Hi, our piling customers want a seam welder that makes whole reinforcing cages. We already have the bed, carriage, bar magazine, fence and control cabinet. What's missing is the pair of ring heads that hold and turn the cage, one fixed and one on the carriage with 12 m of travel. We'd sell 60 pairs a year, and a pair may cost us 24,000 euros to build. We saw, laser-cut, fold, weld, paint, mill and turn in house, with a vertical lathe for big rings. Foundry, forge, gear cutting, grinding, hardening, rubber and plastics are all a phone call away.

Cages are 500 to 1,500 mm across, 12 m long and up to 4,500 kg, shared by both heads. Dragging the bars through can take a fifth of that weight. I want 0.6 m of cage a minute at 200 mm wire pitch, and 4,000 N m at each ring because cages hang off centre. The rings must stay within one degree of each other and hold still if the power fails. Expect scale, spatter and two shifts. The 200 A weld return (25% duty) must stay out of the bearings. Nobody beside a head may reach a nip, and each head needs an emergency stop.

The axis is 950 mm above bed and carriage. Their M16 bolts sit 160 and 270 mm either side of a head's middle plane; across, we drill to suit. The magazine's flange goes on the fixed ring's centre, with four M20 on a 280 circle. The magazine blocks that side, so weekly oiling of the fixed head is done from the welding side, where nothing may stand out over 350 mm from its middle plane. The wire guide there has M12 bolts 100 apart and needs 400 mm of height setting. The heads must close up to 1,000 mm between middle planes. Each head has 400 V and 6 A, goes upright through a container door (2,340 wide, 2,280 high), and hangs on a 1 t crane.

# The design

## What the cage does to one ring

- Weight: half a cage is 2,250 × 9.81 = 22.1 kN. Ring and spokes, about 300 kg, make it 25 kN.
- Drag along the axis: 0.2 × 4,500 × 9.81 = 8.8 kN.
- Speed: 0.6 m/min at 200 mm pitch is 3 r/min, at 4,000 N m.

Two lower rollers at 45° carry 25 / (2 × cos 45°) = 17.7 kN each. The drive's pull can add about 4 kN, so I design for 22 kN.

## Carrying and turning a ring with an open middle

| Question | Option | Verdict |
|---|---|---|
| Bearing | Slewing bearing, bore over 1,500 | Two of them would eat a large share of 24,000 euros, and they need machined seats |
| | **Four flanged rollers on a rolled tyre** | Standard bearings; the ring is turned in one setting |
| Drive | Driven rollers | 2 × 17.7 kN × 0.1 × 0.85 m = 3.0 kN m on an oily track: too little, and slip loses step |
| | Ring gear | Teeth to cut on a 1.7 m wheel |
| | **Roller chain on a laser-cut toothed rim** | Positive, and cheap to cut |
| Keeping step | Shaft between heads | A 60 mm shaft sags about 440 mm over 12 m |
| | **A motor, encoder and zero sensor per head** | The cabinet compares the angles |

The drum has a 1,540 bore and a 10 mm wall. A 30 mm web joins it to a tyre 1,700 across and 50 wide. Roller treads are 130 and flanges 160. The contact, 46 mm wide, sees 0.418 × √(22,000 × 210,000 / (46 × 60.4)) = 540 MPa, so the roller grooves are hardened.

The lower rollers run on plain 60 mm pins in line-bored saddles. Each half load acts 86 mm from its saddle: 11,000 × 86 / 21,200 = 45 MPa. The upper rollers carry no weight; they keep the ring down and in its plane, so they hang in adjustable forks, 1 mm clear of the tyre.

## Drive, and the welder's side of the fixed head

A 1.5 kW motor gives 1,500 × 0.9 × 0.96 / 0.314 = 4,130 N m at 3 r/min, which leaves 3%. I take 2.2 kW at 4.9 A, with a 35:1 reducer and a spring brake. Its shaft gives 466 N m. Through 19 and 212 teeth that is 466 × 212/19 × 0.96 = 4,992 N m.

Chain pull is 466 / 0.077 = 6 kN, on 16A chain. Without an idler the chain would wrap only 89° of the sprocket, under five teeth. A 13-tooth idler raises that to 132°, seven teeth. The motor plate slides 24 mm outward as the chain wears.

Both gearmotors sit behind the lower right corner, so most frame members are common. On the fixed head the chain must be oiled, joined and checked for wear from the front, but a motor there would stand in the welder's space. A jack shaft therefore crosses that frame. It costs a shaft, a housing and two bearings. A disc with two screws opens onto the sprocket. It doesn't serve for oiling: a chain must turn to be oiled all round, and with the disc off that lays its nip open. So on both heads a 10 mm pipe, welded into an upper sheet, lets oil fall 32 mm onto both rows of link plates.

On the travelling head the gearmotor points at the fixed head and reaches 705 mm from the middle plane. A rubber buffer stops the heads at 850, about 40 before the motor would touch. That gap can crush a person, and so can the buffer as it meets the fixed head, so before release pressure-sensitive bumpers at both must stop the carriage. Their depth has to be worked out from the carriage's stopping distance, and may use up the 150 mm in hand on closing.

## Spokes that come out and go back true

Four solid 40 × 60 bars stand on edge against the drag. At the hub block, with the rim ends taken as pinned, torque gives 1,720 N × 690 / 16,000 = 74 MPa and drag 2,207 N × 690 / 24,000 = 63 MPa. The cage's weight, 5,518 N on a level spoke 500 mm from the axis, bends it at the hub with 555,000 N mm and adds 555,000 / 16,000 = 35 MPa. That makes 172 MPa, so they are S355.

The cross is turned over its ends and stands on shoulders in the drum. An end turned to a radius of 755 meets its flat shoulder along 45 mm, and takes 22.1 kN at 0.418 × √(22,100 × 210,000 / (45 × 755)) = 154 MPa without relying on bolt friction. The shoulders are part of four lugs, 50 mm wide, which are welded in while a fixture centres the cross. Slotted brackets would line it up without a fixture, but they'd be 200 mm wide and stand in the bars' way.

## A frame 1,900 square

The axis height gives 950 below the centre, and I keep the same above. A frame cut from plate would throw away over 60% as the opening. Six mitred 200 × 75 channels leave 25 mm round the tyre, and 8 mm corner plates stiffen them.

The feet reach 300 mm from the middle plane, 30 past the outer bolts. Drag tips a head with 8.8 × 0.95 = 8.4 kN m; cage and head hold it down with (22.1 + 8.5) × 0.3 = 9.2 kN m. So the weight alone just holds the head, and the bolts are the reserve. They can hold it without any weight: 8.4 / 0.57 = 14.7 kN on at least two outer bolts, and an M16 of class 8.8 takes about 90 kN.

A side bracket on the fixed head has seven rows of 14 mm holes, 100 apart, for the wire guide.

## Keeping hands, scale and current out

Screwed 2 mm sheets close both fixed faces and the travelling head's chain face, 3 mm from the drum. The travelling head's outer face has the rollers' nips but not the chain's, so four folded guards with 16 screws replace four sheets with 40. Seals outside the roller bearings keep scale out.

A sprung brush takes the weld current straight off the tyre. 200 A at 25% duty heats like 100 A, or 2 A/mm² in a 50 mm² lead. Each head has two stop buttons.

## What 60 pairs a year can pay for

At 120 frames, a pattern for a 1.9 m casting isn't worth its cost. Stock sections and laser-cut plate need only fixtures.

| Pieces | Material | Process and what it asks |
|---|---|---|
| Channels, lugs, bosses, most pads | S235 | Sawn; threads made on the welded frame or ring where position matters |
| Corner plates, feet, brackets, fork parts | S235 | Laser-cut flat; bearing faces machined afterwards |
| Sheets, nip guards, oil pipes | S235 | Laser-cut; guards folded, pipes turned and drilled |
| Drum, web; tyre | S235; S355 | Rolled, welded, stress relieved, turned in one setting |
| Toothed rim | S355 | Laser-cut, bored and faced to 14.6 |
| Spokes, hub block, spoke lugs | S355 | Sawn bar; cross turned after welding, lugs milled |
| Rollers, axles, sprockets, jack shaft | C45 | Turned; seats ground, working teeth and grooves hardened |

Bought: gearmotors, chains, bearings, seals, shims, buffer, enclosures, stop buttons, sensors, brushes, connectors and fasteners.

## Order of assembly

1. Weld frame, ring, cross and forks, and the oil pipes into their sheets. Paint all but the forks, which are blackened.
2. Fit the idler, zero sensor and weld return socket. Hang the ring in the frame on a C-hook, which reaches under the top beam and carries it by its bore between two lugs. Pass each lower roller in through the back opening, and push its pin through.
3. Fit the brush, then drop in the forks and set the clearance over a full turn.
4. Screw on the toothed rim, then the spoke cross.
5. Fit the drive on its plate, then thread and tension the chain.
6. Fit the other electrics, then sheets, guards and buffer.

## Check against the brief

| Target | Verdict |
|---|---|
| Cages 500 to 1,500 | Met up to 1,380 for bars at least about 40 + 30 = 70 mm apart, which clear the spokes, and above that for bars at least about 50 + 30 = 80 mm apart; missed for closer bars. The bore leaves 20 mm a side at 1,500, but four 50 mm lugs stand in the bars' way. With 200 mm brackets the bars would need about 230 mm. Still open: the buyer must name his closest bar spacing, and if it is less than these, spokes and lugs must be made narrower |
| 4,500 kg, drag of a fifth | To be tested: spokes (172 MPa), shoulders (154) and pins (45) stay well under their steels' yield of over 300, but ring, frame and the fatigue of the hub welds need a load test. The welds' life must be worked out first, as the weight's 35 MPa reverses every turn |
| 0.6 m/min | Met as ring speed, if the welding set keeps up: 1,420/35 × 19/212 = 3.64 r/min, 0.73 m/min |
| 4,000 N m | Met: 4,992 |
| Within one degree; hold on power failure | To be tested. Chain slack and control error must first be added up against the degree. Holding 4,000 N m takes 4,000 × 19 / (212 × 35) = 10.2 N m at the motor, and the order must name a brake torque above that |
| Scale, spatter, two shifts | To be tested; side thrust shortens roller bearing life, and the tyre, which isn't hardened, sees the same 540 MPa as the rollers. Both lives are to be calculated before release; if the tyre's is short, it needs a harder steel |
| Weld return | Brush path provided; to be tested. The ring isn't insulated from the earthed frame, so we must ask whether the welding set's return is earthed too, which would let the bearings share the current |
| No reach to a nip | Missed between the closing heads until bumpers are fitted, as deep as the carriage's stopping distance asks; at the rings, to be tested with a probe |
| Emergency stops | Met: two a head |
| Axis 950, M16 at 160 and 270, magazine flange | Met |
| Oiling from the welding side | Met: a pipe on each head oils the whole chain in 226/212 = 1.07 turns of the ring, with all guards on; its 6 mm bore ends blind, so no finger reaches the nip through it |
| 350 on the welding side | Met: 300, at the feet |
| Wire guide, 400 | Met: 500 for a guide on two rows, in steps of 100 |
| Closing to 1,000 | To be confirmed with the bumpers' depth; the buffer alone allows 850 |
| 6 A | Met: 4.9 |
| Container door | Met: about 2,060 wide, 1,900 high |
| 1 t crane | Met by estimate: the drawn parts come to about 870 kg a head; weigh the first. The slings need the upper sheets and guard off |
| 24,000 euros | Not costed; rollers, stock channel, laser-cut rim and common frame members serve it |

Other weak spots: the travelling gearmotor's own bearings carry the chain pull, and its supplier must confirm that. The motor, encoder and stop cables run up to 680, 470 and 235 mm without a clip, and the weld return 195. Clips on the frame must hold them, at places still to be worked out for a gearmotor that slides 28 mm in all. The model doesn't yet have these clips or the bumpers.

design.py (build123d, millimetres) builds the pieces and their assembly, and ends with product, the parts list, where each made piece names the folder of its shop programs. Part 1 of 4:

FILE: design.py
"""The two ring heads of a reinforcing cage seam welder for cages of 500 to 1500 mm.

A ring runs on four flanged rollers in a welded channel frame, and a gearmotor turns it by a roller chain.
The travelling head stands in front, the fixed head behind it. Bed, carriage, bar tooling and control cabinet come with the line.
Screwed sheets close both faces of the fixed head and the chain face of the travelling one, whose outer face has recessed nip guards with folded lips.
A head is lifted by two slings round its top beam, with the upper sheets and guard off; a ring by a C-hook in its bore.
"""
from collections import defaultdict
from math import acos, atan2, ceil, copysign, cos, degrees, pi, radians, sin, sqrt, tan

from build123d import *
from build123d.topology import SkipClean


# Frame. Radii (_R) count from the ring's axis, levels (_Y) from the head's middle plane.
FRAME, CORNER = 1900, 420
HALF = FRAME / 2
SLOPE_R = (FRAME - CORNER) / sqrt(2)
CHANNEL_W, CHANNEL_H, CHANNEL_T = 200, 75, 9  # hot-rolled; its flanges' taper and root radii are left out
POST_L, BEAM_L, DIAGONAL_L = FRAME - CORNER, FRAME - 2 * CORNER, CORNER * sqrt(2)
SQUARE_MITRE, SLOPE_MITRE = 45, 22.5
PLATE_T, PLATE_INSET, PLATE_EDGE_R, AXLE_NOTCH_W = 8, 10, 880, 62
FLANGE_Y = CHANNEL_W / 2
FACE_Y = FLANGE_Y + PLATE_T
ACCESS_HOLE_D, ACCESS_HOLE_R = 30, 935
OPENING_D, OPENING_R = 200, 1105
LOWER_ANGLES, UPPER_ANGLES, DRIVE_ANGLE = (225, 315), (45, 135), 315
FIXED_HEAD_AT = (400, 2050)

# Feet, for M16 bolts into the carriage or the bed
FOOT_L, FOOT_T, WIDE_FOOT, NARROW_FOOT = 200, 15, 205, 80
DRIVE_FOOT = 460  # its bolts stand on both sides of the travelling head's gearmotor
FOOT_HOLE_D, FOOT_HOLE_PITCH, FOOT_HOLE_ROOT = 20, 110, 60
FOOT_HOLE_SIDE = (WIDE_FOOT - FOOT_HOLE_PITCH) / 2
RIB_H, RIB_SHOULDER, RIB_RELIEF = 375, 100, 80
GUSSET_H, GUSSET_TOE = 170, 12

# A buffer meets the fixed head about 40 before the travelling head's gearmotor would
LEAST_GAP, BUFFER_AT, BUFFER_D, BUFFER_H, BUFFER_STUD = 850, (-880, -490), 50, 30, 28
BUFFER_POST, BUFFER_WALL, BUFFER_CORNER, BUFFER_CAP_T = 60, 4, 8, 10
BUFFER_POST_L = LEAST_GAP - 2 * FACE_Y - BUFFER_CAP_T - BUFFER_H

# On the posts
STIFFENER_L, STIFFENER_H, STIFFENER_T, STIFFENER_Z = 680, 20, 10, 390
SIDE_PAD_L, SIDE_PAD_W, SIDE_PAD_T, SIDE_PAD_PITCH, SIDE_PAD_Z = 150, 45, 12, 110, (855, 965)
BRACKET_L, BRACKET_REACH, BRACKET_T, BRACKET_Z = 800, 155, 10, 1105
BRACKET_HOLE_D, BRACKET_HOLE_PITCH, BRACKET_HOLE_ROWS = 14, 100, 7  # heights for the wire guide

# Ring
BORE_R, DRUM_R, DRUM_W = 770, 780, 200
WEB_R, WEB_T = 830, 30
TYRE_R, TYRE_W, TYRE_CHAMFER = 850, 50, 2
CAGE_KG, BAR_FRICTION = 4500, 0.2  # the travelling ring drags the cage's bars through the fixed one
CAGE_WEIGHT = CAGE_KG * 9.81  # N
TOOLING_R = 500  # a cage of this radius bends the level spokes most
RIM_T, RIM_BOLTS, RIM_BOLT_R, RIM_BOLT_ANGLE, BOSS_D, BOSS_TAP = 14.6, 9, 810, 15, 28, 22
RIM_HOLES = (RIM_BOLT_R, RIM_BOLTS, RIM_BOLT_ANGLE)
RIM_BORE_R, RIM_PLAY = 778, 0.2  # the rim is centred on a turned seat of the drum
FLAG_R, FLAG_W, FLAG_ANGLE = 832, 20, 35  # the ring's zero mark
SPOKE, SPOKE_BOLT_R = 40, 725
SPOKE_SEAT_R, SPOKE_PLAY, SPOKE_CHAMFER = 755, 0.1, 5  # each spoke's turned end stands on a shoulder
SPOKE_R = SPOKE_SEAT_R - SPOKE_PLAY
SPOKE_DEPTH, TAB_Y = 60, 20  # solid bar, on edge against the drag of the bars
CROSS_Y = SPOKE_DEPTH / 2 - TAB_Y
TAB_R, LUG_W, LUG_T = 695, 50, 40  # four lugs carry the cage, and leave room for its bars
LUG_FOOT, LUG_FILLET = 50, 4  # a lug's foot reaches under the spoke and across the track web
HUB_D, HUB_T, HUB_BORE, HUB_HOLE_D, HUB_HOLE_R = 335, 10, 25, 22, 140
HUB_SLOT_W, HUB_SLOT_R, HUB_SLOT_ANGLE = 14, 130, 25
HUB_BLOCK, HUB_TAP = 70, 26
FLANGE_BOSS_D, FLANGE_BOSS_H = 40, 20  # leave room for a spanner on the disc's screws under the magazine's flange

# Rollers
TREAD_D, ROLLER_D, ROLLER_W, ROLLER_BORE, ROLLER_CHAMFER = 130, 160, 100, 100, 3
GROOVE_PLAY, GROOVE_FLARE, GROOVE_FILLET = 1.5, 2, 2.5  # a side; the tyre's flanks are turned to the same flare
GROOVE_W, FLANK_SLOPE = TYRE_W + 2 * GROOVE_PLAY, 2 * GROOVE_FLARE / (ROLLER_D - TREAD_D)
ROLLER_BEARING = (60, 110, 22)
SEAL_W, SEAL_WALL, SEAL_LIP_H, SEAL_SQUEEZE, SEAL_LEAD = 8, 2, 5.5, 0.3, 2  # DIN 3760
WHEEL_FIT, SHAFT_FIT = 0.03, 0.02  # mean interference at an outer ring (N6) and at an inner ring (m5) that turns
STANDING_FIT = 0.01  # a ring that stands has a transition fit, and lies between a shoulder and a circlip
LEAD_IN, RELIEF_W, RELIEF_H, CENTRE_D = 1, 2, 0.3, 12  # chamfers, run-outs and 60 degree centres of turned pieces
UNDERCUT_W, UNDERCUT_R, UNDERCUT_ANGLE = 2.5, 0.8, 15  # DIN 509 E at the ground seats of hardened pieces
LOWER_R = TYRE_R + TREAD_D / 2
UPPER_PLAY = 1
UPPER_R = LOWER_R + UPPER_PLAY
AXLE_D, AXLE_END_D, COLLAR_D, COLLAR_Y = ROLLER_BEARING[0], 59.9, 69, 16
CIRCLIP_Y = COLLAR_Y + ROLLER_BEARING[2]
SEAL_Y = ROLLER_W / 2 - LEAD_IN - SEAL_W
AXLE_GROOVE_D, AXLE_GROOVE_W, AXLE_CLIP_D, AXLE_CLIP_T = 57, 2.15, 68, 2  # DIN 471
AXLE_SCREW_PITCH, AXLE_TAP, GREASE_BORE, GREASE_PORT, GREASE_PORT_Y, NIPPLE_TAP = 40, 22, 10, 5, 8, 10
UPPER_NIPPLE_OFFSET = ACCESS_HOLE_R - UPPER_R  # in line with the corner plate's hole
SADDLE_D, SADDLE_T, KEEPER_D, KEEPER_W, KEEPER_T = 104, 10, 90, 80, 10
KEEPER_Y = FACE_Y + SADDLE_T

# A lower axle is a plain pin. Its end plates clamp shims, sleeves, inner rings and spacer between the corner plates.
# With the ring wedged up and the pin drawn, the roller leaves by the round opening in the back of its corner
PIN_D, PIN_SHORT = 59.98, 3
SLEEVE_D, SLEEVE_BORE, ROLLER_SHIM = 69.9, 60.2, (60, 75, 3)  # DIN 988; the two packs bring the groove into the ring's plane
SLEEVE_L = FLANGE_Y - ROLLER_SHIM[2] - CIRCLIP_Y
SPACER_D, SPACER_RIB_D, SPACER_RIB_W, SPACER_GROOVE_D, SPACER_GROOVE_W = 74, 98.5, 6, 64, 22  # the rib keeps it in line while the pin is out

# Upper roller forks, set by two jack screws against four draw bolts; a nut under the plate locks each of these, with a thick washer on both sides of the slot
PAD_W, PAD_H, PAD_L, PAD_PITCH, FORK_BOLT_PITCH = 45, 25, 186, 215, 140
FORK_L, FORK_W, FORK_T, FORK_CORNER, FORK_R = 255, 200, 15, 5, 1090
FORK_SHIFT = 3  # each way in its slots, to bring the groove into the ring's plane
CHEEK_W, CHEEK_NOSE_W, CHEEK_NOSE, CHEEK_KNEE, CHEEK_T, CHEEK_Y, CHEEK_POCKET = 160, 110, 36, 50, 20, 54, 8
CHEEK_CLAMP_HOLES = [(50, 0), (105, 60), (105, -60)]  # hold the cheek while it is milled
CHEEK_POCKET_W = AXLE_D + 0.2  # the welding jig holds two cheeks in line to this
FORK_SHIM_D, FORK_SHIM_T, SHIM_NIPPLE_HOLE, CHEEK_NIPPLE_HOLE = 58, 1, 12, 18  # shims are chosen to fill the welded fork
UPPER_AXLE_Y = CHEEK_Y + CHEEK_POCKET - FORK_SHIM_T
WINDOW_L, WINDOW_W, WINDOW_CORNER = 174, 156, 8  # between the channel's root radii
FORK_JACK_L = 90

# Roller chain 80 (ISO 606 16A)
PITCH, CHAIN_ROLLER_D, CHAIN_INNER_W, CHAIN_PIN_D, CHAIN_PIN_L = 25.4, 15.88, 15.75, 7.9, 33
INNER_LINK_H, OUTER_LINK_H, LINK_WAIST, LINK_EYE_ANGLE, LINK_T = 24, 20.8, 3, 115, 3.2
RIM_TEETH, SPROCKET_TEETH, IDLER_TEETH, LINKS, CHAIN_Y = 212, 19, 13, 226, 71
TOOTH_SEAT, TOOTH_H, SEATING_ANGLE, FLANK_FACTOR = 8.1, 6, 130, 0.15  # between the least and the greatest tooth gap of ISO 606
DRIVE_R = 1094  # the sprocket that draws a new chain taut
RIM_Y = CHAIN_Y - RIM_T / 2
RIM_SEAT_L = DRUM_W / 2 - RIM_Y + RELIEF_W
TRAVELLING_RING_TURN, FIXED_RING_TURN = (teeth * 360 / RIM_TEETH for teeth in (2, -1))

# Cycloidal brake gearmotor on a slotted plate behind the lower right corner
MOTOR_W, MOTOR_RPM, REDUCTION, GEAR_EFFICIENCY, CHAIN_EFFICIENCY, RING_RPM = 2200, 1420, 35, 0.9, 0.96, 3.5
MOTOR_FLANGE_D, MOTOR_FLANGE_T, MOTOR_BOLT_R, MOTOR_BOLTS, SPIGOT_D, SPIGOT_H = 260, 15, 115, 6, 200, 4
MOTOR_OUTLINE = [(75, 15), (75, 45), (98, 100), (115, 100), (115, 160), (125, 160), (125, 182), (88, 190), (88, 375), (99, 375), (99, 495), (82, 515), (29, 515), (29, 560)]
FIN_R, FIN_H, FIN_T, FIN_FROM, FIN_TO, FINS = 99, 14, 4, 200, 368, 24
TERMINAL_BOX, TERMINAL_BOX_R, TERMINAL_BOX_AT, TERMINAL_ANGLE, MOTOR_GLAND_R, MOTOR_TERMINALS = 110, 160, 290, -45, 130, 30
ENCODER_AT, ENCODER_SOCKET_R = 540, 42
EYE_D, EYE_BORE, EYE_R, EYE_AT, EYE_ANGLE = 45, 25, 133, 140, -135  # the gearmotor's lifting eye, DIN 580 M10
MOTOR_CLIP = Rot(0, 0, TERMINAL_ANGLE) * Pos(MOTOR_GLAND_R, -TERMINAL_BOX / 3, TERMINAL_BOX_AT + TERMINAL_BOX / 2)
MOTOR_GLAND = Rot(0, 0, TERMINAL_ANGLE) * Pos(MOTOR_GLAND_R, -TERMINAL_BOX / 2, TERMINAL_BOX_AT) * Rot(90, 0, 0)
ENCODER_SOCKET = Rot(0, 0, TERMINAL_ANGLE) * Pos(ENCODER_SOCKET_R, 0, ENCODER_AT) * Rot(0, 90, 0)
SHAFT_TORQUE = round(MOTOR_W / (MOTOR_RPM * pi / 30) * REDUCTION * GEAR_EFFICIENCY)  # N m
RING_TORQUE = round(SHAFT_TORQUE * RIM_TEETH / SPROCKET_TEETH * CHAIN_EFFICIENCY)
SHAFT_D, SHAFT_L, SHOULDER_D, SHOULDER_H, SHAFT_INSIDE, SHAFT_TAP = 45, 63, 55, 16, 60, 20
CARRIER_D, CARRIER_T, CARRIER_PLAY = 70, 10, 0.1  # the output flange inside the reducer, which locates its shaft
KEY_W, KEY_H, KEY_L, KEY_IN_SHAFT, KEY_IN_HUB, KEY_CORNER = 14, 9, 50, 5.5, 3.8, 0.5  # DIN 6885
MOTOR_PAD_T, MOTOR_PLATE_T, MOTOR_PLATE_CORNER, MOTOR_PLATE_BORE, RECESS_H, SPIGOT_PLAY = 17, 20, 10, 120, 4.5, 0.05
MOTOR_PLATE_OUTLINE = [(-130, 220), (-28, 220), (135, 57)]
MOTOR_PAD_OUTLINE = [(-108, 225), (-8, 225), (160, 57)]
CLAMP_BOLTS, CLAMP_SLOT_W = [(-70, 190), (12, 150), (12, -150), (-70, -190)], 14
SLACK_OFF, TAKE_UP = 4, 24  # the plate's travel inward, to join the chain, and outward, as it wears
CLAMP_SLOTS, CLAMP_SLOT_L = [(x + (SLACK_OFF - TAKE_UP) / 2, y) for x, y in CLAMP_BOLTS], SLACK_OFF + TAKE_UP
PUSH_LUG_L, PUSH_LUG_W, PUSH_LUG_H, PUSH_LUG_GAP, PUSH_LUG_PITCH, PUSH_SCREW_L = 20, 30, 40, 6, 280, 70
MOTOR_PLATE_Y = FACE_Y + MOTOR_PAD_T
MOTOR_Y = MOTOR_PLATE_Y + MOTOR_PLATE_T
SPROCKET_SHIM, IDLER_SHIM = (45, 55, 2), (25, 35, 2)  # DIN 988; the packs bring sprocket and idler into the rim's plane
SPROCKET_L = MOTOR_Y - SHOULDER_H - SPROCKET_SHIM[2] - RIM_Y
SPROCKET_HUB_D, SPROCKET_NOSE, NOSE_FILLET, HUB_FILLET, TOOTH_BEVEL, TOOTH_BEVEL_H = 75, 4, 1.5, 3, 2, 10
END_WASHER_D, END_WASHER_T, END_BOLT_PITCH = 60, 6, 25
END_BOLTS = (END_BOLT_PITCH / 2, 2, 90)  # two, so that reversing cannot undo them

# An idler behind the corner plate wraps the chain 132 degrees round the sprocket
IDLER_AT = (1027, -133)  # along and across the drive's diagonal
IDLER_BEARING = (25, 62, 17)
IDLER_HUB_D, IDLER_HUB_L, IDLER_FILLET, IDLER_BORE = 76, 29, 1.5, 55
IDLER_GROOVE_D, IDLER_GROOVE_W, IDLER_CLIP_D, IDLER_CLIP_T = 65, 2.15, 55, 2  # DIN 472
STUD_FOOT_D, STUD_FOOT_H, STUD_SHOULDER_D, STUD_TIP = 60, 12, 33, 5
STUD_GROOVE_D, STUD_GROOVE_W, STUD_CLIP_D, STUD_CLIP_T = 23.9, 1.3, 30, 1.2  # DIN 471
STUD_SEAT_L = IDLER_BEARING[2] + 2 * IDLER_SHIM[2]
STUD_SEAT = FLANGE_Y - CHAIN_Y - STUD_SEAT_L / 2

# The fixed head's chain lies on the far side from its gearmotor: a jack shaft in two bearings crosses the frame.
# The gearmotor's shaft is free to slide in its keyed bore, and passes only torque
JACK_BEARING = (70, 110, 20)
JACK_END_D, JACK_COLLAR_D, JACK_GAP, JACK_FLOAT = 44.98, 78, 5, 0.2
JACK_BORE, JACK_BORE_L, CHIP_ROOM_D, CHIP_ROOM_L = 45.04, 58, 55, 8
JACK_SEAT_Y = CHAIN_Y + RIM_T / 2 - SPROCKET_L - SPROCKET_SHIM[2]
JACK_BODY_L = JACK_SEAT_Y + MOTOR_Y - SHOULDER_H - JACK_GAP
JACK_FRONT_SEAT, JACK_BACK_SEAT = 21, 25
HOUSING_D, HOUSING_BORE, HOUSING_SPIGOT, HOUSING_LIP, HOUSING_SCREW_R, HOUSING_SCREWS, HOUSING_TAP = 160, 102, 5, 6, 70, 6, 21
HOUSING_NECK_D, HOUSING_FOOT, HOUSING_SCREW_GRIP, HOUSING_COUNTERBORE = 136, 32, 7, 15
HOUSING_NECK = HOUSING_FOOT + (HOUSING_D - HOUSING_NECK_D) / 2
HOUSING_CLIP = MOTOR_PLATE_Y + JACK_SEAT_Y - JACK_BODY_L + JACK_BACK_SEAT - JACK_BEARING[2]
HOUSING_SEAT = MOTOR_PLATE_Y + JACK_SEAT_Y - JACK_FRONT_SEAT + JACK_BEARING[2] + JACK_FLOAT
BORE_GROOVE_D, BORE_GROOVE_W, BORE_CLIP_D, BORE_CLIP_T = 112.3, 2.7, 104.3, 2.5  # snap ring SB 110; a sprocket gives no thrust

# Face sheets, in quarters between the corner plates and the drum
SHEET_T, SHEET_GAP, SHEET_SEAM = 2, 3, 1
SHEET_BORE_R = DRUM_R + SHEET_GAP
SHEET_SCREW_R, SHEET_SCREW_PITCH = 915, 500
SHEET_TAB_R, SHEET_TAB_PITCH, SHEET_TABS = 868, 180, 4  # tabs behind each corner plate carry the sheet's long edge
SEAM_SCREW_R, SEAM_SCREW_PITCH, STRAP_R, STRAP_L = 886, 50, 800, 70  # at a seam both sheets are screwed to the flange, and to a strap by the drum
FLANGE_SCREWS = ((SHEET_SCREW_R, SHEET_SCREW_PITCH), (SEAM_SCREW_R, SEAM_SCREW_PITCH))
COVER_TAB_L, COVER_TAB_W, COVER_TAB_T, COVER_TAB_END = 35, 20, 5, 8
COVER_D, COVER_SCREW_R = 198, 91  # a disc lies in each round opening that has no gearmotor
OIL_AT, OIL_PIPE_D, OIL_PIPE_L, OIL_PIPE_OUT = (345, 835), 10, 70, 20  # over the top of the chain, clear of beam and corner plate
OIL_BORE, OIL_BORE_L, OIL_HOLE_D = 6, 64, 3

# The nip guards lie just before the tyre, and their lips come out to flange and corner plates
GUARD_T, GUARD_Y, GUARD_GAP, GUARD_TIP = 4, 33, 5, 45
GUARD_R = HALF - CHANNEL_H - SHEET_GAP
LIP_H, LIP_BEND_R, LIP_END, LIP_RELIEF = 65, 4, 78, 1
LIP_FOLD = LIP_BEND_R + GUARD_T
GUARD_SCREW_R, GUARD_SCREW_PITCH, GUARD_LUG_L, GUARD_LUG_W, GUARD_LUG_T = 846, 620, 105, 30, 10

# Baffles behind the corner plates carry the lips' ends, and close the way over each roller's face
BAFFLE_T, BAFFLE_H, BAFFLE_SCREW_PITCH, BAFFLE_END = 5, 45, 210, 15
BAFFLE_KNEE, BAFFLE_ANGLE, BAFFLE_BEND_R, BAFFLE_LEG = 25, 40, 5, 43
LIP_HOLE_D, LIP_HOLE_H = 7, FLANGE_Y - BAFFLE_H / 2 - GUARD_Y  # the baffles are tacked while screwed to the guards

# Electrics behind the right post, and the weld return brush inside the left post
BOX_W, BOX_H, BOX_D, BOX_WALL, BOX_CORNER, BOX_R, LID_T = 100, 240, 76, 4, 8, 955, 4
BOX_SCREWS, LID_SCREW_INSET, LID_TAP = (56, 180, 2, 2), 8, 16
BOX_PAD_T, BOX_PAD_TAP, BOX_PAD_BEAD = 16, 10, 5
GASKET_T, GASKET_STOP, GASKET_STOP_HOLE = 3, (6.4, 12, 2), 12.5  # the box is screwed down on four rings, which leave the gasket squeezed by a third
SOCKET_HEIGHTS, SOCKET_LEVEL, STOP_HEIGHT = (-25, 25), 36, 80
INSERT_D, INSERT_BACK, PIN_CIRCLE = 17, 12, 12
GLAND_PLACE, GLAND_LEVEL, PORT_D = -15, 28, 20
BOX_PORTS = [*(Pos(-BOX_W / 2, y, SOCKET_LEVEL) * Rot(0, -90, 0) for y in SOCKET_HEIGHTS), Pos(GLAND_PLACE, -BOX_H / 2, GLAND_LEVEL) * Rot(90, 0, 0)]
STOP_COLLAR, STOP_BLOCK_H = (22.5, 60, 1), 36
STATION_W, STATION_H, STATION_D, STATION_Z, STATION_STOP = 72, 100, 56, 1300, 12  # a second stop button, where the men work
STATION_FOOT_L, STATION_SCREWS = 140, (40, 122, 2, 2)
STATION_PORT = Pos(0, -STATION_H / 2, GLAND_LEVEL) * Rot(90, 0, 0)
LINK_PLACE, LINK_THROUGH_WEB = -20, (35, 55)  # its cable goes into the top of the connector box, on the fixed head through the side bracket
LINK_PORT = Pos(LINK_PLACE, BOX_H / 2, GLAND_LEVEL) * Rot(-90, 0, 0)
EARTH_HEIGHT, EARTH_PITCH, EARTH_POINTS, RING_LUG_T, EARTH_WASHER = -26, 20, 4, 1, (6.4, 11, 2)
EARTH_BAR, EARTH_BAR_L, EARTH_BAR_ROOM = 16, 90, 5
COUPLER_AT, COUPLER_L = (850, -440), 20
LID_BOSS_AT, LID_BOSS_D, LID_BOSS_H, LID_BOSS_TAP, LID_WASHER = (15, -10), 10, 8, 10, (4.3, 8, 1.5)
LID_BOSS = Pos(*LID_BOSS_AT, -LID_BOSS_H) * Rot(180, 0, 0)
CLIP_W, CLIP_T, CLIP_REACH, CLIP_TAP = 12, 1.5, 12, 14
LEAD_HOLE_R, LEAD_HOLE_HEIGHT = 925, 62
SENSOR_R, SENSOR_L, SENSOR_Y, SENSOR_TAB_R, SENSOR_TAB_T, SENSOR_TAB_W, SENSOR_HOLE_D = FLAG_R + 2, 60, 40, 878, 5, 30, 12.5
SENSOR_TAB_L = FLANGE_Y - CHANNEL_T - SENSOR_Y
HOLDER_L, HOLDER_W, HOLDER_T, HOLDER_H, HOLDER_SCREW_PITCH = 110, 50, 14, 72, 84
BRUSH_L, BRUSH_W, BRUSH_H, HOLDER_WALL = 50, 32, 55, 5
BRUSH_SEAT = HALF - CHANNEL_T - TYRE_R - BRUSH_H
RETURN_SOCKET_R, RETURN_SOCKET_DROP, RETURN_SOCKET_L = 908, 180, 30
RETURN_SOCKET_D = 38

# Supplies of each head, all from the line's cabinet. Cores are (net, colour, amps).
# Power socket, by the 8 x 1 servo cable: the head's inverter, 3 x 400 V 4.9 A, behind a 10 A breaker and set to trip at 6 A, to the motor;
#   the brake relay, 24 V 1.7 A, fused at 3 A, to the brake; the inverter's enable loop, 24 V, through the thermal protector in the winding.
#   The cable's outer screen ends in an EMC gland at both ends; the brake and thermal pairs have screens of their own, with one drain wire.
# Encoder coupler: the inverter's encoder input, 24 V 0.1 A, fused at 1 A, by the 8 x 0.25 cordset, screened from shell to shell.
# Signal socket, fused at 1 A: a PLC input for the zero sensor, 24 V, by its own lead;
#   two channels of the safety relay through both stop buttons in series, the station's by a 4 x 0.5 cable;
#   each button takes the torque off both inverters and drops the brakes.
# Return socket: the welding set, 200 A at 25 % duty, by a 50 mm2 lead from the brush.
MOTOR_CABLE_D, ENCODER_CABLE_D, SENSOR_CABLE_D, STOP_CABLE_D = 12, 6.8, 4.7, 5.7
MOTOR_CORES = [("U", "brown", 4.9), ("PE", "green-yellow", 0), ("W", "grey", 4.9), ("V", "black", 4.9),
               ("BRAKE+", "red", 1.7), ("BRAKE-", "white", 1.7), ("THERMAL 1", "pink", 0.01), ("THERMAL 2", "violet", 0.01), ("DRAIN", "clear", 0)]
ENCODER_CORES = [("ENC 0V", "white", 0.1), ("ENC 24V", "brown", 0.1), ("A+", "green", 0.02), ("A-", "yellow", 0.02),
                 ("B+", "grey", 0.02), ("B-", "pink", 0.02), ("Z+", "blue", 0.02), ("Z-", "red", 0.02)]
SENSOR_CORES = [("+24V", "brown", 0.02), ("0V", "blue", 0.02), ("ZERO", "black", 0.01)]
STOP_AMPS = 0.05
STOP_CORES = [("STOP 1 LINK", "orange", STOP_AMPS), ("STOP 1 BACK", "white", STOP_AMPS), ("STOP 2 LINK", "violet", STOP_AMPS), ("STOP 2 BACK", "grey", STOP_AMPS)]

CLEARANCE = {4: 4.5, 5: 5.5, 6: 6.6, 8: 9, 10: 11, 12: 13.5, 16: 17.5}
COARSE = {6: (1, 5), 8: (1.25, 6.8), 10: (1.5, 8.5), 12: (1.75, 10.2), 16: (2, 14)}  # pitch, tap drill
NIPPLE_PITCH, GLAND_PITCH = 1, 1.5
DRILL_POINT, JIG_DRILL_POINT, TAP_RUN_OUT = 140, 118, 3  # degrees; pitches of drilled hole under a blind thread
HEXAGON = {8: (13, 5.3), 10: (16, 6.4), 12: (18, 7.5), 16: (24, 10)}  # across flats, head height
CAP_HEAD = {4: (7, 3), 5: (8.5, 4), 6: (10, 5), 8: (13, 6), 10: (16, 8), 12: (18, 10), 16: (24, 14)}  # head, key
SUNK_HEAD = {10: (22.4, 6), 12: (26.9, 8)}  # head, key
BUTTON_HEAD = {6: (10.5, 3.3, 4)}  # head, height, key
WASHER = {"Washer M10": (10.5, 20, 2), "Slot washer": (13, 35, 5), "Washer M16": (17, 30, 3)}
LOCK_WASHER = (8.7, 13.5, 2.5)
BEARING_CORNER = 1
NUT_H, THIN_NUT_H = 10.8, 6
GLAND = {12: (15, 16.7, 22), 20: (24, 26, 28)}  # across flats, cap, height
PANEL_NUT = {12: (15, 3), 20: (24, 3.5), 24: (30, 5)}  # across flats, height
STANDING = (Align.CENTER, Align.CENTER, Align.MIN)
HANGING = (Align.CENTER, Align.CENTER, Align.MAX)


def polar(radius, angle):
    return Vector(radius * cos(radians(angle)), radius * sin(radians(angle)))


def mirrored(half):
    """The corners of an outline that is symmetric about X."""
    return [(x, -y) for x, y in half] + half[::-1]


def channel(length, start, end):
    """A frame member along X, its back on z = 0, mitred at both ends."""
    with BuildPart() as member:
        with BuildSketch(Plane.YZ):
            Rectangle(CHANNEL_W, CHANNEL_H, align=(Align.CENTER, Align.MIN))
            with Locations((0, CHANNEL_T)):
                Rectangle(CHANNEL_W - 2 * CHANNEL_T, CHANNEL_H, align=(Align.CENTER, Align.MIN), mode=Mode.SUBTRACT)
        extrude(amount=length / 2, both=True)
        with BuildSketch(Plane.XZ):
            Polygon((-length / 2, 0), (length / 2, 0), (length / 2 - CHANNEL_H * tan(radians(end)), CHANNEL_H),
                    (CHANNEL_H * tan(radians(start)) - length / 2, CHANNEL_H), align=None)
        extrude(amount=CHANNEL_W, both=True, mode=Mode.INTERSECT)
    return member.part


def annulus(inside, outside, height):
    with BuildPart() as ring:
        with BuildSketch():
            Circle(outside / 2)
            Circle(inside / 2, mode=Mode.SUBTRACT)
        extrude(amount=height)
    return ring.part


def turned(*outline):
    """A round body from its (radius, height) outline."""
    with BuildPart() as part:
        with BuildSketch(Plane.XZ):
            Polygon(*outline, align=None)
        revolve(axis=Axis.Z)
    return part.part


def point_length(d, angle=DRILL_POINT):
    return d / 2 / tan(radians(angle / 2))


def blind_hole(d, depth):
    return turned((0, 0), (0, -depth - point_length(d)), (d / 2, -depth), (d / 2, 0))


def tapped_hole(d, depth, drill=DRILL_POINT):
    pitch, core = COARSE[d]
    floor = -depth - TAP_RUN_OUT * pitch
    return turned((0, 0), (0, floor - point_length(core, drill)), (core / 2, floor), (core / 2, -depth), (d / 2, -depth), (d / 2, 0))


def centre_hole(d=CENTRE_D):
    return turned((0, 0), (0, -point_length(d, 60)), (d / 2, 0))


def undercut(seat):
    """The rounded run-out of a ground bore of that radius, above its shoulder on z = 0."""
    with BuildPart() as ring:
        with BuildSketch(Plane.XZ) as section:
            Polygon((0, 0), (seat + RELIEF_H, 0), (seat + RELIEF_H, UNDERCUT_W - RELIEF_H / tan(radians(UNDERCUT_ANGLE))), (seat, UNDERCUT_W), (0, UNDERCUT_W), align=None)
            fillet(section.vertices().sort_by_distance((seat + RELIEF_H, 0))[0], UNDERCUT_R)
        revolve(axis=Axis.Z)
    return ring.part


def axle_notch(width):
    """Round at the axle, open toward the ring."""
    with BuildSketch() as notch:
        Circle(width / 2)
        Rectangle(width, width, align=(Align.MAX, Align.CENTER))
    return notch.sketch


def pitch_radius(teeth):
    return PITCH / 2 / sin(pi / teeth)


def tip_radius(teeth):
    return PITCH / 2 / tan(pi / teeth) + TOOTH_H


def tooth_flank(teeth):
    """Foot, top, centre and radius of the ISO 606 flank on the +Y side of the roller seat on +X."""
    seat, normal = polar(pitch_radius(teeth), 0), polar(1, 180 - (SEATING_ANGLE - 90 / teeth) / 2)
    tip, flank = tip_radius(teeth), FLANK_FACTOR * CHAIN_ROLLER_D * (teeth + 2)
    centre = seat + normal * (TOOTH_SEAT + flank)
    to_top = atan2(centre.Y, centre.X) - acos((centre.length**2 + tip**2 - flank**2) / (2 * centre.length * tip))
    return seat + normal * TOOTH_SEAT, polar(tip, degrees(to_top)), centre, flank


def tooth_outline(teeth):
    """From the root of the roller seat on +X to the next root."""
    root, step = pitch_radius(teeth) - TOOTH_SEAT, 360 / teeth
    foot, top, _, flank = tooth_flank(teeth)
    next_foot, next_top = (Vector(corner.X, -corner.Y).rotate(Axis.Z, step) for corner in (foot, top))
    with BuildLine(mode=Mode.PRIVATE) as outline:
        RadiusArc(polar(root, 0), foot, TOOTH_SEAT)
        RadiusArc(foot, top, -flank)
        RadiusArc(top, next_top, -tip_radius(teeth))
        RadiusArc(next_top, next_foot, -flank)
        RadiusArc(next_foot, polar(root, step), TOOTH_SEAT)
    return outline.wire()


def toothed_disc(teeth, first=0):
    """A sprocket about z = 0 with a roller seat at the angle first; its teeth are thinned at their tips to lead the chain on."""
    outline = tooth_outline(teeth)
    with BuildPart() as tooth:
        extrude(Face(outline.close()), RIM_T / 2, both=True)
        with BuildSketch(Plane.XZ):
            with Locations((tip_radius(teeth), RIM_T / 2)):
                Polygon((-TOOTH_BEVEL_H, 0), (TOOTH_BEVEL_H, -2 * TOOTH_BEVEL), (TOOTH_BEVEL_H, 0), align=None)
            mirror(about=Plane.XZ)
        revolve(axis=Axis.Z, mode=Mode.SUBTRACT)
    with BuildPart() as disc:
        with BuildSketch():
            RegularPolygon(pitch_radius(teeth) - TOOTH_SEAT, teeth, rotation=first)
        extrude(amount=RIM_T / 2, both=True)
    return disc.part.fuse(*(Rot(0, 0, first + 360 / teeth * number) * tooth.part for number in range(teeth)), glue=True)


# Frame weldment

def frame_side(length, start, end, middle=0):
    """A channel with both flanges tapped for the face sheets; the ring's axis lies over x = middle."""
    with BuildPart() as member:
        add(channel(length, start, end))
        with BuildSketch(Plane.XZ):  # one piece serves both heads, so an open face has these threads too
            for radius, pitch in FLANGE_SCREWS:
                with Locations((middle, HALF - radius)):
                    with GridLocations(pitch, 0, 2, 1):
                        Circle(6 / 2)
        extrude(amount=FLANGE_Y, both=True, mode=Mode.SUBTRACT)
    return member.part


def make_sill():
    return frame_side(FRAME, SQUARE_MITRE, SQUARE_MITRE)


def make_top_beam():
    return frame_side(BEAM_L, SLOPE_MITRE, SLOPE_MITRE)


def make_right_post():
    with BuildPart() as post:
        add(frame_side(POST_L, SQUARE_MITRE, SLOPE_MITRE, CORNER / 2))
        # tapped for the travelling head's stop station and for the sensor's gland
        with BuildSketch():
            with Locations(Pos(STATION_Z - POST_L / 2, 0) * Rot(0, 0, 90)):
                with GridLocations(*STATION_SCREWS):
                    Circle(6 / 2)
        extrude(amount=CHANNEL_T, mode=Mode.SUBTRACT)
        with BuildSketch(Plane.XZ.offset(-FLANGE_Y)):
            with Locations((CORNER / 2 + LEAD_HOLE_HEIGHT, HALF - LEAD_HOLE_R)):
                Circle(12 / 2)
        extrude(amount=CHANNEL_T, mode=Mode.SUBTRACT)
    return post.part


def make_brush_post():
    with BuildPart() as post:
        add(frame_side(POST_L, SLOPE_MITRE, SQUARE_MITRE, -CORNER / 2))
        # holes for the weld return brush and its socket
        with BuildSketch():
            with Locations((-CORNER / 2, 0)):
                with GridLocations(HOLDER_SCREW_PITCH, 0, 2, 1):
                    Circle(CLEARANCE[8] / 2)
        extrude(amount=CHANNEL_T, mode=Mode.SUBTRACT)
        with BuildSketch(Plane.XZ.offset(-FLANGE_Y)):
            with Locations((RETURN_SOCKET_DROP - CORNER / 2, HALF - RETURN_SOCKET_R)):
                Circle(24 / 2)
        extrude(amount=CHANNEL_T, mode=Mode.SUBTRACT)
    return post.part


def make_diagonal():
    with BuildPart() as diagonal:
        add(channel(DIAGONAL_L, SLOPE_MITRE, SLOPE_MITRE))
        with BuildSketch():  # the roller fork goes through this window
            RectangleRounded(WINDOW_L, WINDOW_W, WINDOW_CORNER)
        extrude(amount=CHANNEL_T, mode=Mode.SUBTRACT)
    return diagonal.part


def make_lower_corner_plate():
    """The origin is the roller's axis; X points into the corner, where it leaves room for foot and outer rib."""
    apex = (HALF - FOOT_T) * sqrt(2)
    with BuildPart() as plate:
        with BuildSketch():
            Polygon((PLATE_EDGE_R - LOWER_R, PLATE_EDGE_R - apex), (apex - LOWER_R, 0), (PLATE_EDGE_R - LOWER_R, apex - PLATE_EDGE_R), align=None)
            add(axle_notch(AXLE_NOTCH_W), mode=Mode.SUBTRACT)
        extrude(amount=PLATE_T)
    return plate.part


def make_drive_corner_plate():
    with BuildPart() as plate:
        add(make_lower_corner_plate())
        with Locations((OPENING_R - LOWER_R, 0)):
            Hole(OPENING_D / 2)
    return plate.part


def make_upper_corner_plate():
    apex, outer = (HALF - PLATE_INSET) * sqrt(2), SLOPE_R - PLATE_INSET
    with BuildPart() as plate:
        with BuildSketch():
            Polygon(*mirrored([(0, apex - PLATE_EDGE_R), (outer - PLATE_EDGE_R, apex - outer)]), align=None)
            with Locations((ACCESS_HOLE_R - PLATE_EDGE_R, 0)):  # lets a grease gun at the roller
                Circle(ACCESS_HOLE_D / 2, mode=Mode.SUBTRACT)
        extrude(amount=PLATE_T)
    return plate.part


def foot(width, rows):
    with BuildPart() as plate:
        with BuildSketch():
            Rectangle(FOOT_L, width, align=(Align.MIN, Align.MIN))
            with Locations((FOOT_HOLE_ROOT, FOOT_HOLE_SIDE)):
                with GridLocations(FOOT_HOLE_PITCH, width - 2 * FOOT_HOLE_SIDE if rows > 1 else 0, 2, rows, align=(Align.MIN, Align.MIN)):
                    Circle(FOOT_HOLE_D / 2, mode=Mode.SUBTRACT)
        extrude(amount=FOOT_T / 2, both=True)
    return plate.part


def make_wide_foot():
    return foot(WIDE_FOOT, 2)


def make_drive_foot():
    return foot(DRIVE_FOOT, 2)


def make_narrow_foot():
    return foot(NARROW_FOOT, 1)


def rib(length):
    with BuildPart() as plate:
        with BuildSketch():
            Polygon((RIB_RELIEF, 0), (length, 0), (length, RIB_H - RIB_SHOULDER), (length - RIB_SHOULDER, RIB_H), (0, RIB_H), (0, RIB_RELIEF), align=None)
        extrude(amount=FOOT_T / 2, both=True)
    return plate.part


def make_foot_rib():
    """It stands on the post's flange, flush with the side of the frame."""
    return rib(FOOT_L)


def make_inner_rib():
    return rib(FOOT_L - PLATE_T)


def gusset(length):
    with BuildPart() as plate:
        with BuildSketch():
            Polygon((0, 0), (length, 0), (length, GUSSET_TOE), (GUSSET_TOE, GUSSET_H), (0, GUSSET_H), align=None)
        extrude(amount=FOOT_T / 2, both=True)
    return plate.part


def make_foot_gusset():
    return gusset(FOOT_L)


def make_inner_gusset():
    return gusset(FOOT_L - PLATE_T)


def make_buffer_post():
    with BuildPart() as post:
        with BuildSketch():
            RectangleRounded(BUFFER_POST, BUFFER_POST, BUFFER_CORNER)
            offset(amount=-BUFFER_WALL, mode=Mode.SUBTRACT)
        extrude(amount=BUFFER_POST_L)
    return post.part


def make_buffer_cap():
    with BuildPart() as cap:
        with BuildSketch():
            RectangleRounded(BUFFER_POST, BUFFER_POST, BUFFER_CORNER)
        extrude(amount=BUFFER_CAP_T)
        Hole(10 / 2)
    return cap.part


def make_post_stiffener():
    with BuildPart() as bar:
        Box(STIFFENER_L, STIFFENER_T, STIFFENER_H, align=STANDING)
    return bar.part


def make_side_pad():
    """Takes the bracket of the carriage's trailing cable."""
    with BuildPart() as pad:
        Box(SIDE_PAD_W, SIDE_PAD_L, SIDE_PAD_T, align=STANDING)
        with GridLocations(0, SIDE_PAD_PITCH, 1, 2):
            Hole(10 / 2)
    return pad.part


def make_bracket_channel():
    with BuildPart() as rail:
        add(channel(BRACKET_L, 0, 0))
        with GridLocations(BRACKET_HOLE_PITCH, BRACKET_HOLE_PITCH, BRACKET_HOLE_ROWS, 2):
            Hole(BRACKET_HOLE_D / 2)
        with BuildSketch(Plane.XZ.offset(FLANGE_Y)):  # the front flange carries the stop station
            with Locations(Pos(STATION_Z - BRACKET_Z, CHANNEL_H / 2) * Rot(0, 0, 90)):
                with GridLocations(*STATION_SCREWS):
                    Circle(6 / 2)
        extrude(amount=-CHANNEL_T, mode=Mode.SUBTRACT)
    return rail.part


def make_bracket_web():
    with BuildPart() as web:
        Box(BRACKET_REACH - CHANNEL_T, BRACKET_L, BRACKET_T, align=(Align.MIN, Align.CENTER, Align.CENTER))
        with Locations(LINK_THROUGH_WEB):  # for a gland
            Hole(12 / 2)
    return web.part


def make_bracket_cap():
    with BuildPart() as cap:
        Box(BRACKET_REACH, CHANNEL_W, BRACKET_T, align=(Align.MIN, Align.CENTER, Align.MIN))
    return cap.part


def saddle_outline(stock=0):
    with BuildSketch() as outline:
        Circle(SADDLE_D / 2)
        Rectangle(KEEPER_W, SADDLE_D, mode=Mode.INTERSECT)
        Circle(AXLE_D / 2 - stock, mode=Mode.SUBTRACT)
    return outline.sketch


def make_axle_saddle():
    with BuildPart() as saddle:
        extrude(saddle_outline(), SADDLE_T)
    return saddle.part


def make_axle_end_plate():
    """Two cap screws hold it to the axle. The middle thread takes the grease nipple in front, and a screw that pushes the axle out behind."""
    with BuildPart() as plate:
        with BuildSketch():
            Circle(KEEPER_D / 2)
            Rectangle(KEEPER_W, KEEPER_D, mode=Mode.INTERSECT)
        extrude(amount=KEEPER_T)
        with GridLocations(0, AXLE_SCREW_PITCH, 1, 2):
            Hole(CLEARANCE[10] / 2)
        Hole(8 / 2)
    return plate.part


def make_fork_pad():
    with BuildPart() as pad:
        Box(PAD_W, PAD_L, PAD_H, align=STANDING)
        with GridLocations(0, FORK_BOLT_PITCH, 1, 2):
            Hole(12 / 2)
    return pad.part


def make_motor_pad():
    with BuildPart() as pad:
        with BuildSketch():
            Polygon(*mirrored(MOTOR_PAD_OUTLINE), align=None)
            with Locations((OPENING_R - DRIVE_R, 0)):
                Circle(OPENING_D / 2, mode=Mode.SUBTRACT)
        extrude(amount=MOTOR_PAD_T)
        with Locations(*CLAMP_BOLTS):  # the drill runs on into the corner plate
            Hole(12 / 2)
    return pad.part


def make_tension_lug():
    with BuildPart() as lug:
        Box(PUSH_LUG_L, PUSH_LUG_W, PUSH_LUG_H, align=(Align.MAX, Align.CENTER, Align.MIN))
        with BuildSketch(Plane.YZ):
            with Locations((0, MOTOR_PAD_T + MOTOR_PLATE_T / 2)):
                Circle(12 / 2)
        extrude(amount=-PUSH_LUG_L, mode=Mode.SUBTRACT)
    return lug.part


def make_sensor_tab():
    with BuildPart() as tab:
        with BuildSketch():
            Circle(SENSOR_TAB_W / 2)
            Rectangle(SENSOR_TAB_L, SENSOR_TAB_W, align=(Align.MIN, Align.CENTER))
        extrude(amount=SENSOR_TAB_T)
        Hole(SENSOR_HOLE_D / 2)  # for a sensor or a coupler M12 x 1
    return tab.part


def make_box_pad():
    """The connector box's seat, seal welded to the post's flange all round; its threads are blind."""
    with BuildPart() as pad:
        Box(BOX_W, BOX_H, BOX_PAD_T, align=HANGING)
        with GridLocations(*BOX_SCREWS):
            add(tapped_hole(6, BOX_PAD_TAP, JIG_DRILL_POINT), mode=Mode.SUBTRACT)
        with Locations((BOX_R - LEAD_HOLE_R, LEAD_HOLE_HEIGHT)):
            Hole(CLEARANCE[12] / 2)
    return pad.part


def box_floor_openings():
    """For the earth bar and the sensor's lead."""
    with BuildSketch() as openings:
        with Locations((0, EARTH_HEIGHT)):
            RectangleRounded(EARTH_BAR + 2 * EARTH_BAR_ROOM, EARTH_BAR_L + 2 * EARTH_BAR_ROOM, EARTH_BAR_ROOM)
        with Locations((BOX_R - LEAD_HOLE_R, LEAD_HOLE_HEIGHT)):
            Circle(CLEARANCE[12] / 2)
    return openings.sketch


def make_box_gasket():
    """Closed-cell EPDM under the box's whole back, drawn at its free thickness."""
    with BuildPart() as gasket:
        with BuildSketch():
            RectangleRounded(BOX_W, BOX_H, BOX_CORNER)
            add(box_floor_openings(), mode=Mode.SUBTRACT)
            with GridLocations(*BOX_SCREWS):
                Circle(GASKET_STOP_HOLE / 2, mode=Mode.SUBTRACT)
        extrude(amount=GASKET_T)
    return gasket.part


def make_earth_bar():
    """Welded to the box's pad, it stands through the floor of the connector box; each conductor has a screw of its own."""
    with BuildPart() as bar:
        Box(EARTH_BAR, EARTH_BAR_L, EARTH_BAR, align=STANDING)
        with GridLocations(0, EARTH_PITCH, 1, EARTH_POINTS):
            Hole(6 / 2)
    return bar.part


def make_cover_tab():
    """The origin is its thread; +X laps behind the corner plate."""
    with BuildPart() as tab:
        with Locations((-COVER_TAB_END, 0)):
            Box(COVER_TAB_L, COVER_TAB_W, COVER_TAB_T, align=(Align.MIN, Align.CENTER, Align.MAX))
        Hole(6 / 2)
    return tab.part


def make_guard_lug():
    """The origin is its thread; the +X end is welded into the channel."""
    with BuildPart() as lug:
        with Locations((HALF - CHANNEL_T - GUARD_SCREW_R, 0)):
            Box(GUARD_LUG_L, GUARD_LUG_W, GUARD_LUG_T, align=(Align.MAX, Align.CENTER, Align.MAX))
        Hole(6 / 2)
    return lug.part


def make_axle_baffle():
    """The origin is its thread, on the face that bears the guard's lip; the bent leg reaches to a lower axle's sleeve."""
    with BuildPart() as baffle:
        with BuildSketch(Plane.YZ.offset(-BAFFLE_END)):
            Rectangle(BAFFLE_H, BAFFLE_T, align=(Align.CENTER, Align.MIN))
        extrude(amount=BAFFLE_END + BAFFLE_KNEE)
        revolve(baffle.faces().sort_by(Axis.X)[-1], Axis((BAFFLE_KNEE, 0, BAFFLE_T + BAFFLE_BEND_R), (0, -1, 0)), BAFFLE_ANGLE)
        extrude(baffle.faces().sort_by(Axis.X)[-1], BAFFLE_LEG)
        Hole(6 / 2)
    return baffle.part


def make_fork_baffle():
    """Its +Y edge is welded to the corner plate; the notch clears the cheek of an upper roller's fork."""
    with BuildPart() as baffle:
        with BuildSketch():
            Rectangle(BAFFLE_SCREW_PITCH + 2 * BAFFLE_END, BAFFLE_H)
            with Locations((0, CHEEK_Y + CHEEK_T + GUARD_GAP - FLANGE_Y + BAFFLE_H / 2)):
                Rectangle(CHEEK_NOSE_W + 2 * GUARD_GAP, BAFFLE_H, align=(Align.CENTER, Align.MAX), mode=Mode.SUBTRACT)
        extrude(amount=BAFFLE_T)
        with GridLocations(BAFFLE_SCREW_PITCH, 0, 2, 1):
            Hole(6 / 2)
    return baffle.part

# Sheets and guards

def make_face_sheet():
    """The quarter between +X and +Y; the origin is the ring's axis."""
    edge, seam = HALF - PLATE_INSET, SHEET_SEAM / 2
    corner = (PLATE_EDGE_R - SHEET_GAP) * sqrt(2) - edge
    with BuildPart() as sheet:
        with BuildSketch():
            Polygon((seam, seam), (edge, seam), (edge, corner), (corner, edge), (seam, edge), align=None)
            Circle(SHEET_BORE_R, mode=Mode.SUBTRACT)
        extrude(amount=SHEET_T / 2, both=True)
        for radius, pitch in (*FLANGE_SCREWS, (STRAP_R, SEAM_SCREW_PITCH)):
            with Locations((radius, pitch / 2), (pitch / 2, radius)):
                Hole(CLEARANCE[6] / 2)
        with PolarLocations(SHEET_TAB_R, 1, 45):
            with GridLocations(0, SHEET_TAB_PITCH, 1, SHEET_TABS):
                Hole(CLEARANCE[6] / 2)
    return sheet.part


def notched_sheet(radius, height, width):
    """The notch runs from that radius out to the frame's side."""
    with BuildPart() as sheet:
        add(make_face_sheet())
        with Locations((radius - SHEET_GAP, height)):
            Box(HALF - radius, width + 2 * SHEET_GAP, SHEET_T, align=(Align.MIN, Align.CENTER, Align.CENTER), mode=Mode.SUBTRACT)
    return sheet.part


def make_box_sheet():
    """Beside the box's pad it still lies on the flange."""
    return notched_sheet(BOX_R - BOX_W / 2 - BOX_PAD_BEAD, 0, BOX_H + 2 * BOX_PAD_BEAD)


def make_socket_sheet():
    return notched_sheet(RETURN_SOCKET_R - RETURN_SOCKET_D / 2, RETURN_SOCKET_DROP, RETURN_SOCKET_D)


def make_oil_sheet():
    """The quarter that carries the chain's oil pipe."""
    with BuildPart() as sheet:
        add(make_face_sheet())
        with Locations(OIL_AT):
            Hole(OIL_PIPE_D / 2)
    return sheet.part


def make_oil_pipe():
    """z = 0 lies on the sheet's inner face. A blind bore leads the oil to two holes underneath, one over each row of link plates."""
    with BuildPart() as pipe:
        with Locations((0, 0, OIL_PIPE_OUT)):
            Cylinder(OIL_PIPE_D / 2, OIL_PIPE_L, align=HANGING)
            add(blind_hole(OIL_BORE, OIL_BORE_L), mode=Mode.SUBTRACT)
        with BuildSketch(Plane.XZ):
            with Locations((0, CHAIN_Y - FLANGE_Y)):
                with GridLocations(0, CHAIN_INNER_W + 2 * LINK_T, 1, 2):
                    Circle(OIL_HOLE_D / 2)
        extrude(amount=OIL_PIPE_D, mode=Mode.SUBTRACT)
    return pipe.part


def make_seam_strap():
    with BuildPart() as strap:
        Box(COVER_TAB_W, STRAP_L, COVER_TAB_T, align=HANGING)
        with GridLocations(0, SEAM_SCREW_PITCH, 1, 2):
            Hole(6 / 2)
    return strap.part


def make_opening_cover():
    with BuildPart() as cover:
        Cylinder(COVER_D / 2, SHEET_T, align=STANDING)
        with PolarLocations(COVER_SCREW_R, 2, 90):
            Hole(CLEARANCE[6] / 2)
    return cover.part


def on_diagonal(radius, aside):
    """A point by the diagonal between +X and +Y, that far toward +X."""
    return polar(radius, 45) + polar(aside, -45)


def guard_folds():
    """The three stretches of the floor's edge from which a lip rises, anticlockwise."""
    side, slope = GUARD_R - LIP_FOLD, PLATE_EDGE_R - LIP_FOLD
    corner = Vector(side, slope * sqrt(2) - side)
    half = [on_diagonal(slope, LIP_END), corner + polar(LIP_RELIEF, 135), corner + polar(LIP_RELIEF, -90)]
    ends = [Vector(end) for end in mirrored([(end.X, end.Y) for end in half])]
    return list(zip(ends[::2], ends[1::2]))


def guard_floor():
    tip = on_diagonal(PLATE_EDGE_R - LIP_FOLD, GUARD_TIP)
    with BuildSketch() as floor:
        Polygon((GUARD_TIP * sqrt(2), 0), (tip.X, -tip.Y), *(end for fold in guard_folds() for end in fold), tip, align=None)
        Circle(WEB_R, mode=Mode.SUBTRACT)
        with Locations(polar(LOWER_R, 45), polar(LOWER_R, -45)):
            Circle(ROLLER_D / 2 + GUARD_GAP, mode=Mode.SUBTRACT)
        fillet(floor.edges().filter_by(GeomType.CIRCLE).vertices(), GUARD_T / 2)
    return floor.sketch


def make_nip_guard():
    """It closes the gap between tyre and frame on +X, from roller to roller; the origin is the ring's axis."""
    with BuildPart() as guard:
        extrude(guard_floor(), GUARD_T)
        for start, end in guard_folds():
            with BuildSketch(Plane(end + Vector(0, 0, LIP_FOLD), x_dir=(end - start).rotate(Axis.Z, -90), z_dir=start - end)):
                Circle(LIP_FOLD)
                Circle(LIP_BEND_R, mode=Mode.SUBTRACT)
                Rectangle(LIP_H, LIP_H, align=(Align.MIN, Align.MAX), mode=Mode.INTERSECT)
                with Locations((LIP_BEND_R, 0)):
                    Rectangle(GUARD_T, LIP_H - LIP_FOLD, align=(Align.MIN, Align.MIN))
            extrude(amount=(end - start).length)
        for s in (1, -1):
            with BuildSketch(Plane.YZ.rotated((0, 0, s * 45)).offset(PLATE_EDGE_R)):
                with Locations((-s * BAFFLE_SCREW_PITCH / 2, LIP_HOLE_H)):
                    Circle(LIP_HOLE_D / 2)
            extrude(amount=LIP_FOLD, both=True, mode=Mode.SUBTRACT)
        with Locations((GUARD_SCREW_R, 0)):
            with GridLocations(0, GUARD_SCREW_PITCH, 1, 2):
                Hole(CLEARANCE[6] / 2)
    return guard.part


# Ring

def make_drum():
    """Its +Z end is the toothed rim's seat, turned in one setting with the tyre."""
    seat = RIM_BORE_R - RIM_PLAY
    with BuildPart() as drum:
        Cylinder(DRUM_R, DRUM_W - RIM_SEAT_L, align=STANDING)
        Cylinder(seat, DRUM_W, align=STANDING)
        chamfer(drum.edges().sort_by(Axis.Z)[-1], LEAD_IN)
        Hole(BORE_R)
    return drum.part


def make_track_web():
    return annulus(2 * DRUM_R, 2 * WEB_R, WEB_T)


def tyre_flank(radius):
    """The point of the tyre's flank at that radius; it lies along the rollers' flanges."""
    return radius, TYRE_W / 2 + (TYRE_R - radius) * FLANK_SLOPE


def make_tyre():
    """The running band, turned true after welding."""
    return turned(*mirrored([tyre_flank(WEB_R), tyre_flank(TYRE_R - TYRE_CHAMFER), (TYRE_R, TYRE_W / 2 - TYRE_CHAMFER)]))


def make_rim_boss():
    with BuildPart() as boss:  # stands the toothed rim off the track
        Cylinder(BOSS_D / 2, RIM_Y - WEB_T / 2, align=HANGING)
        add(tapped_hole(12, BOSS_TAP), mode=Mode.SUBTRACT)
    return boss.part


def make_zero_flag():
    with BuildPart() as flag:
        Box(FLAG_R - DRUM_R, FLAG_W, FLAG_W, align=(Align.MIN, Align.CENTER, Align.CENTER))
    return flag.part


def make_toothed_rim():
    """Its screws are sunk, so that only a smooth face turns behind the sheets."""
    with BuildPart() as rim:
        add(toothed_disc(RIM_TEETH, DRIVE_ANGLE - 180))
        Hole(RIM_BORE_R)
        with Locations((0, 0, RIM_T / 2)):
            with PolarLocations(*RIM_HOLES):
                CounterSinkHole(CLEARANCE[12] / 2, SUNK_HEAD[12][0] / 2, counter_sink_angle=90)
    return rim.part


def make_spoke_lug():
    """An angle in one piece. The spoke is screwed against z = 0 and stands on the foot, which is welded all round into the drum."""
    sole = sqrt(BORE_R**2 - LUG_W**2 / 4) - SPOKE_BOLT_R
    top, step = sole - (BORE_R - TAB_R), SPOKE_SEAT_R - SPOKE_BOLT_R
    with BuildPart() as lug:
        with BuildSketch(Plane.XZ) as section:
            Polygon((top, 0), (step, 0), (step, -LUG_FOOT), (sole, -LUG_FOOT), (sole, LUG_T), (top, LUG_T), align=None)
            fillet(section.vertices().sort_by_distance((step, 0))[0], LUG_FILLET)
        extrude(amount=LUG_W / 2, both=True)
        Hole(CLEARANCE[16] / 2)
    return lug.part
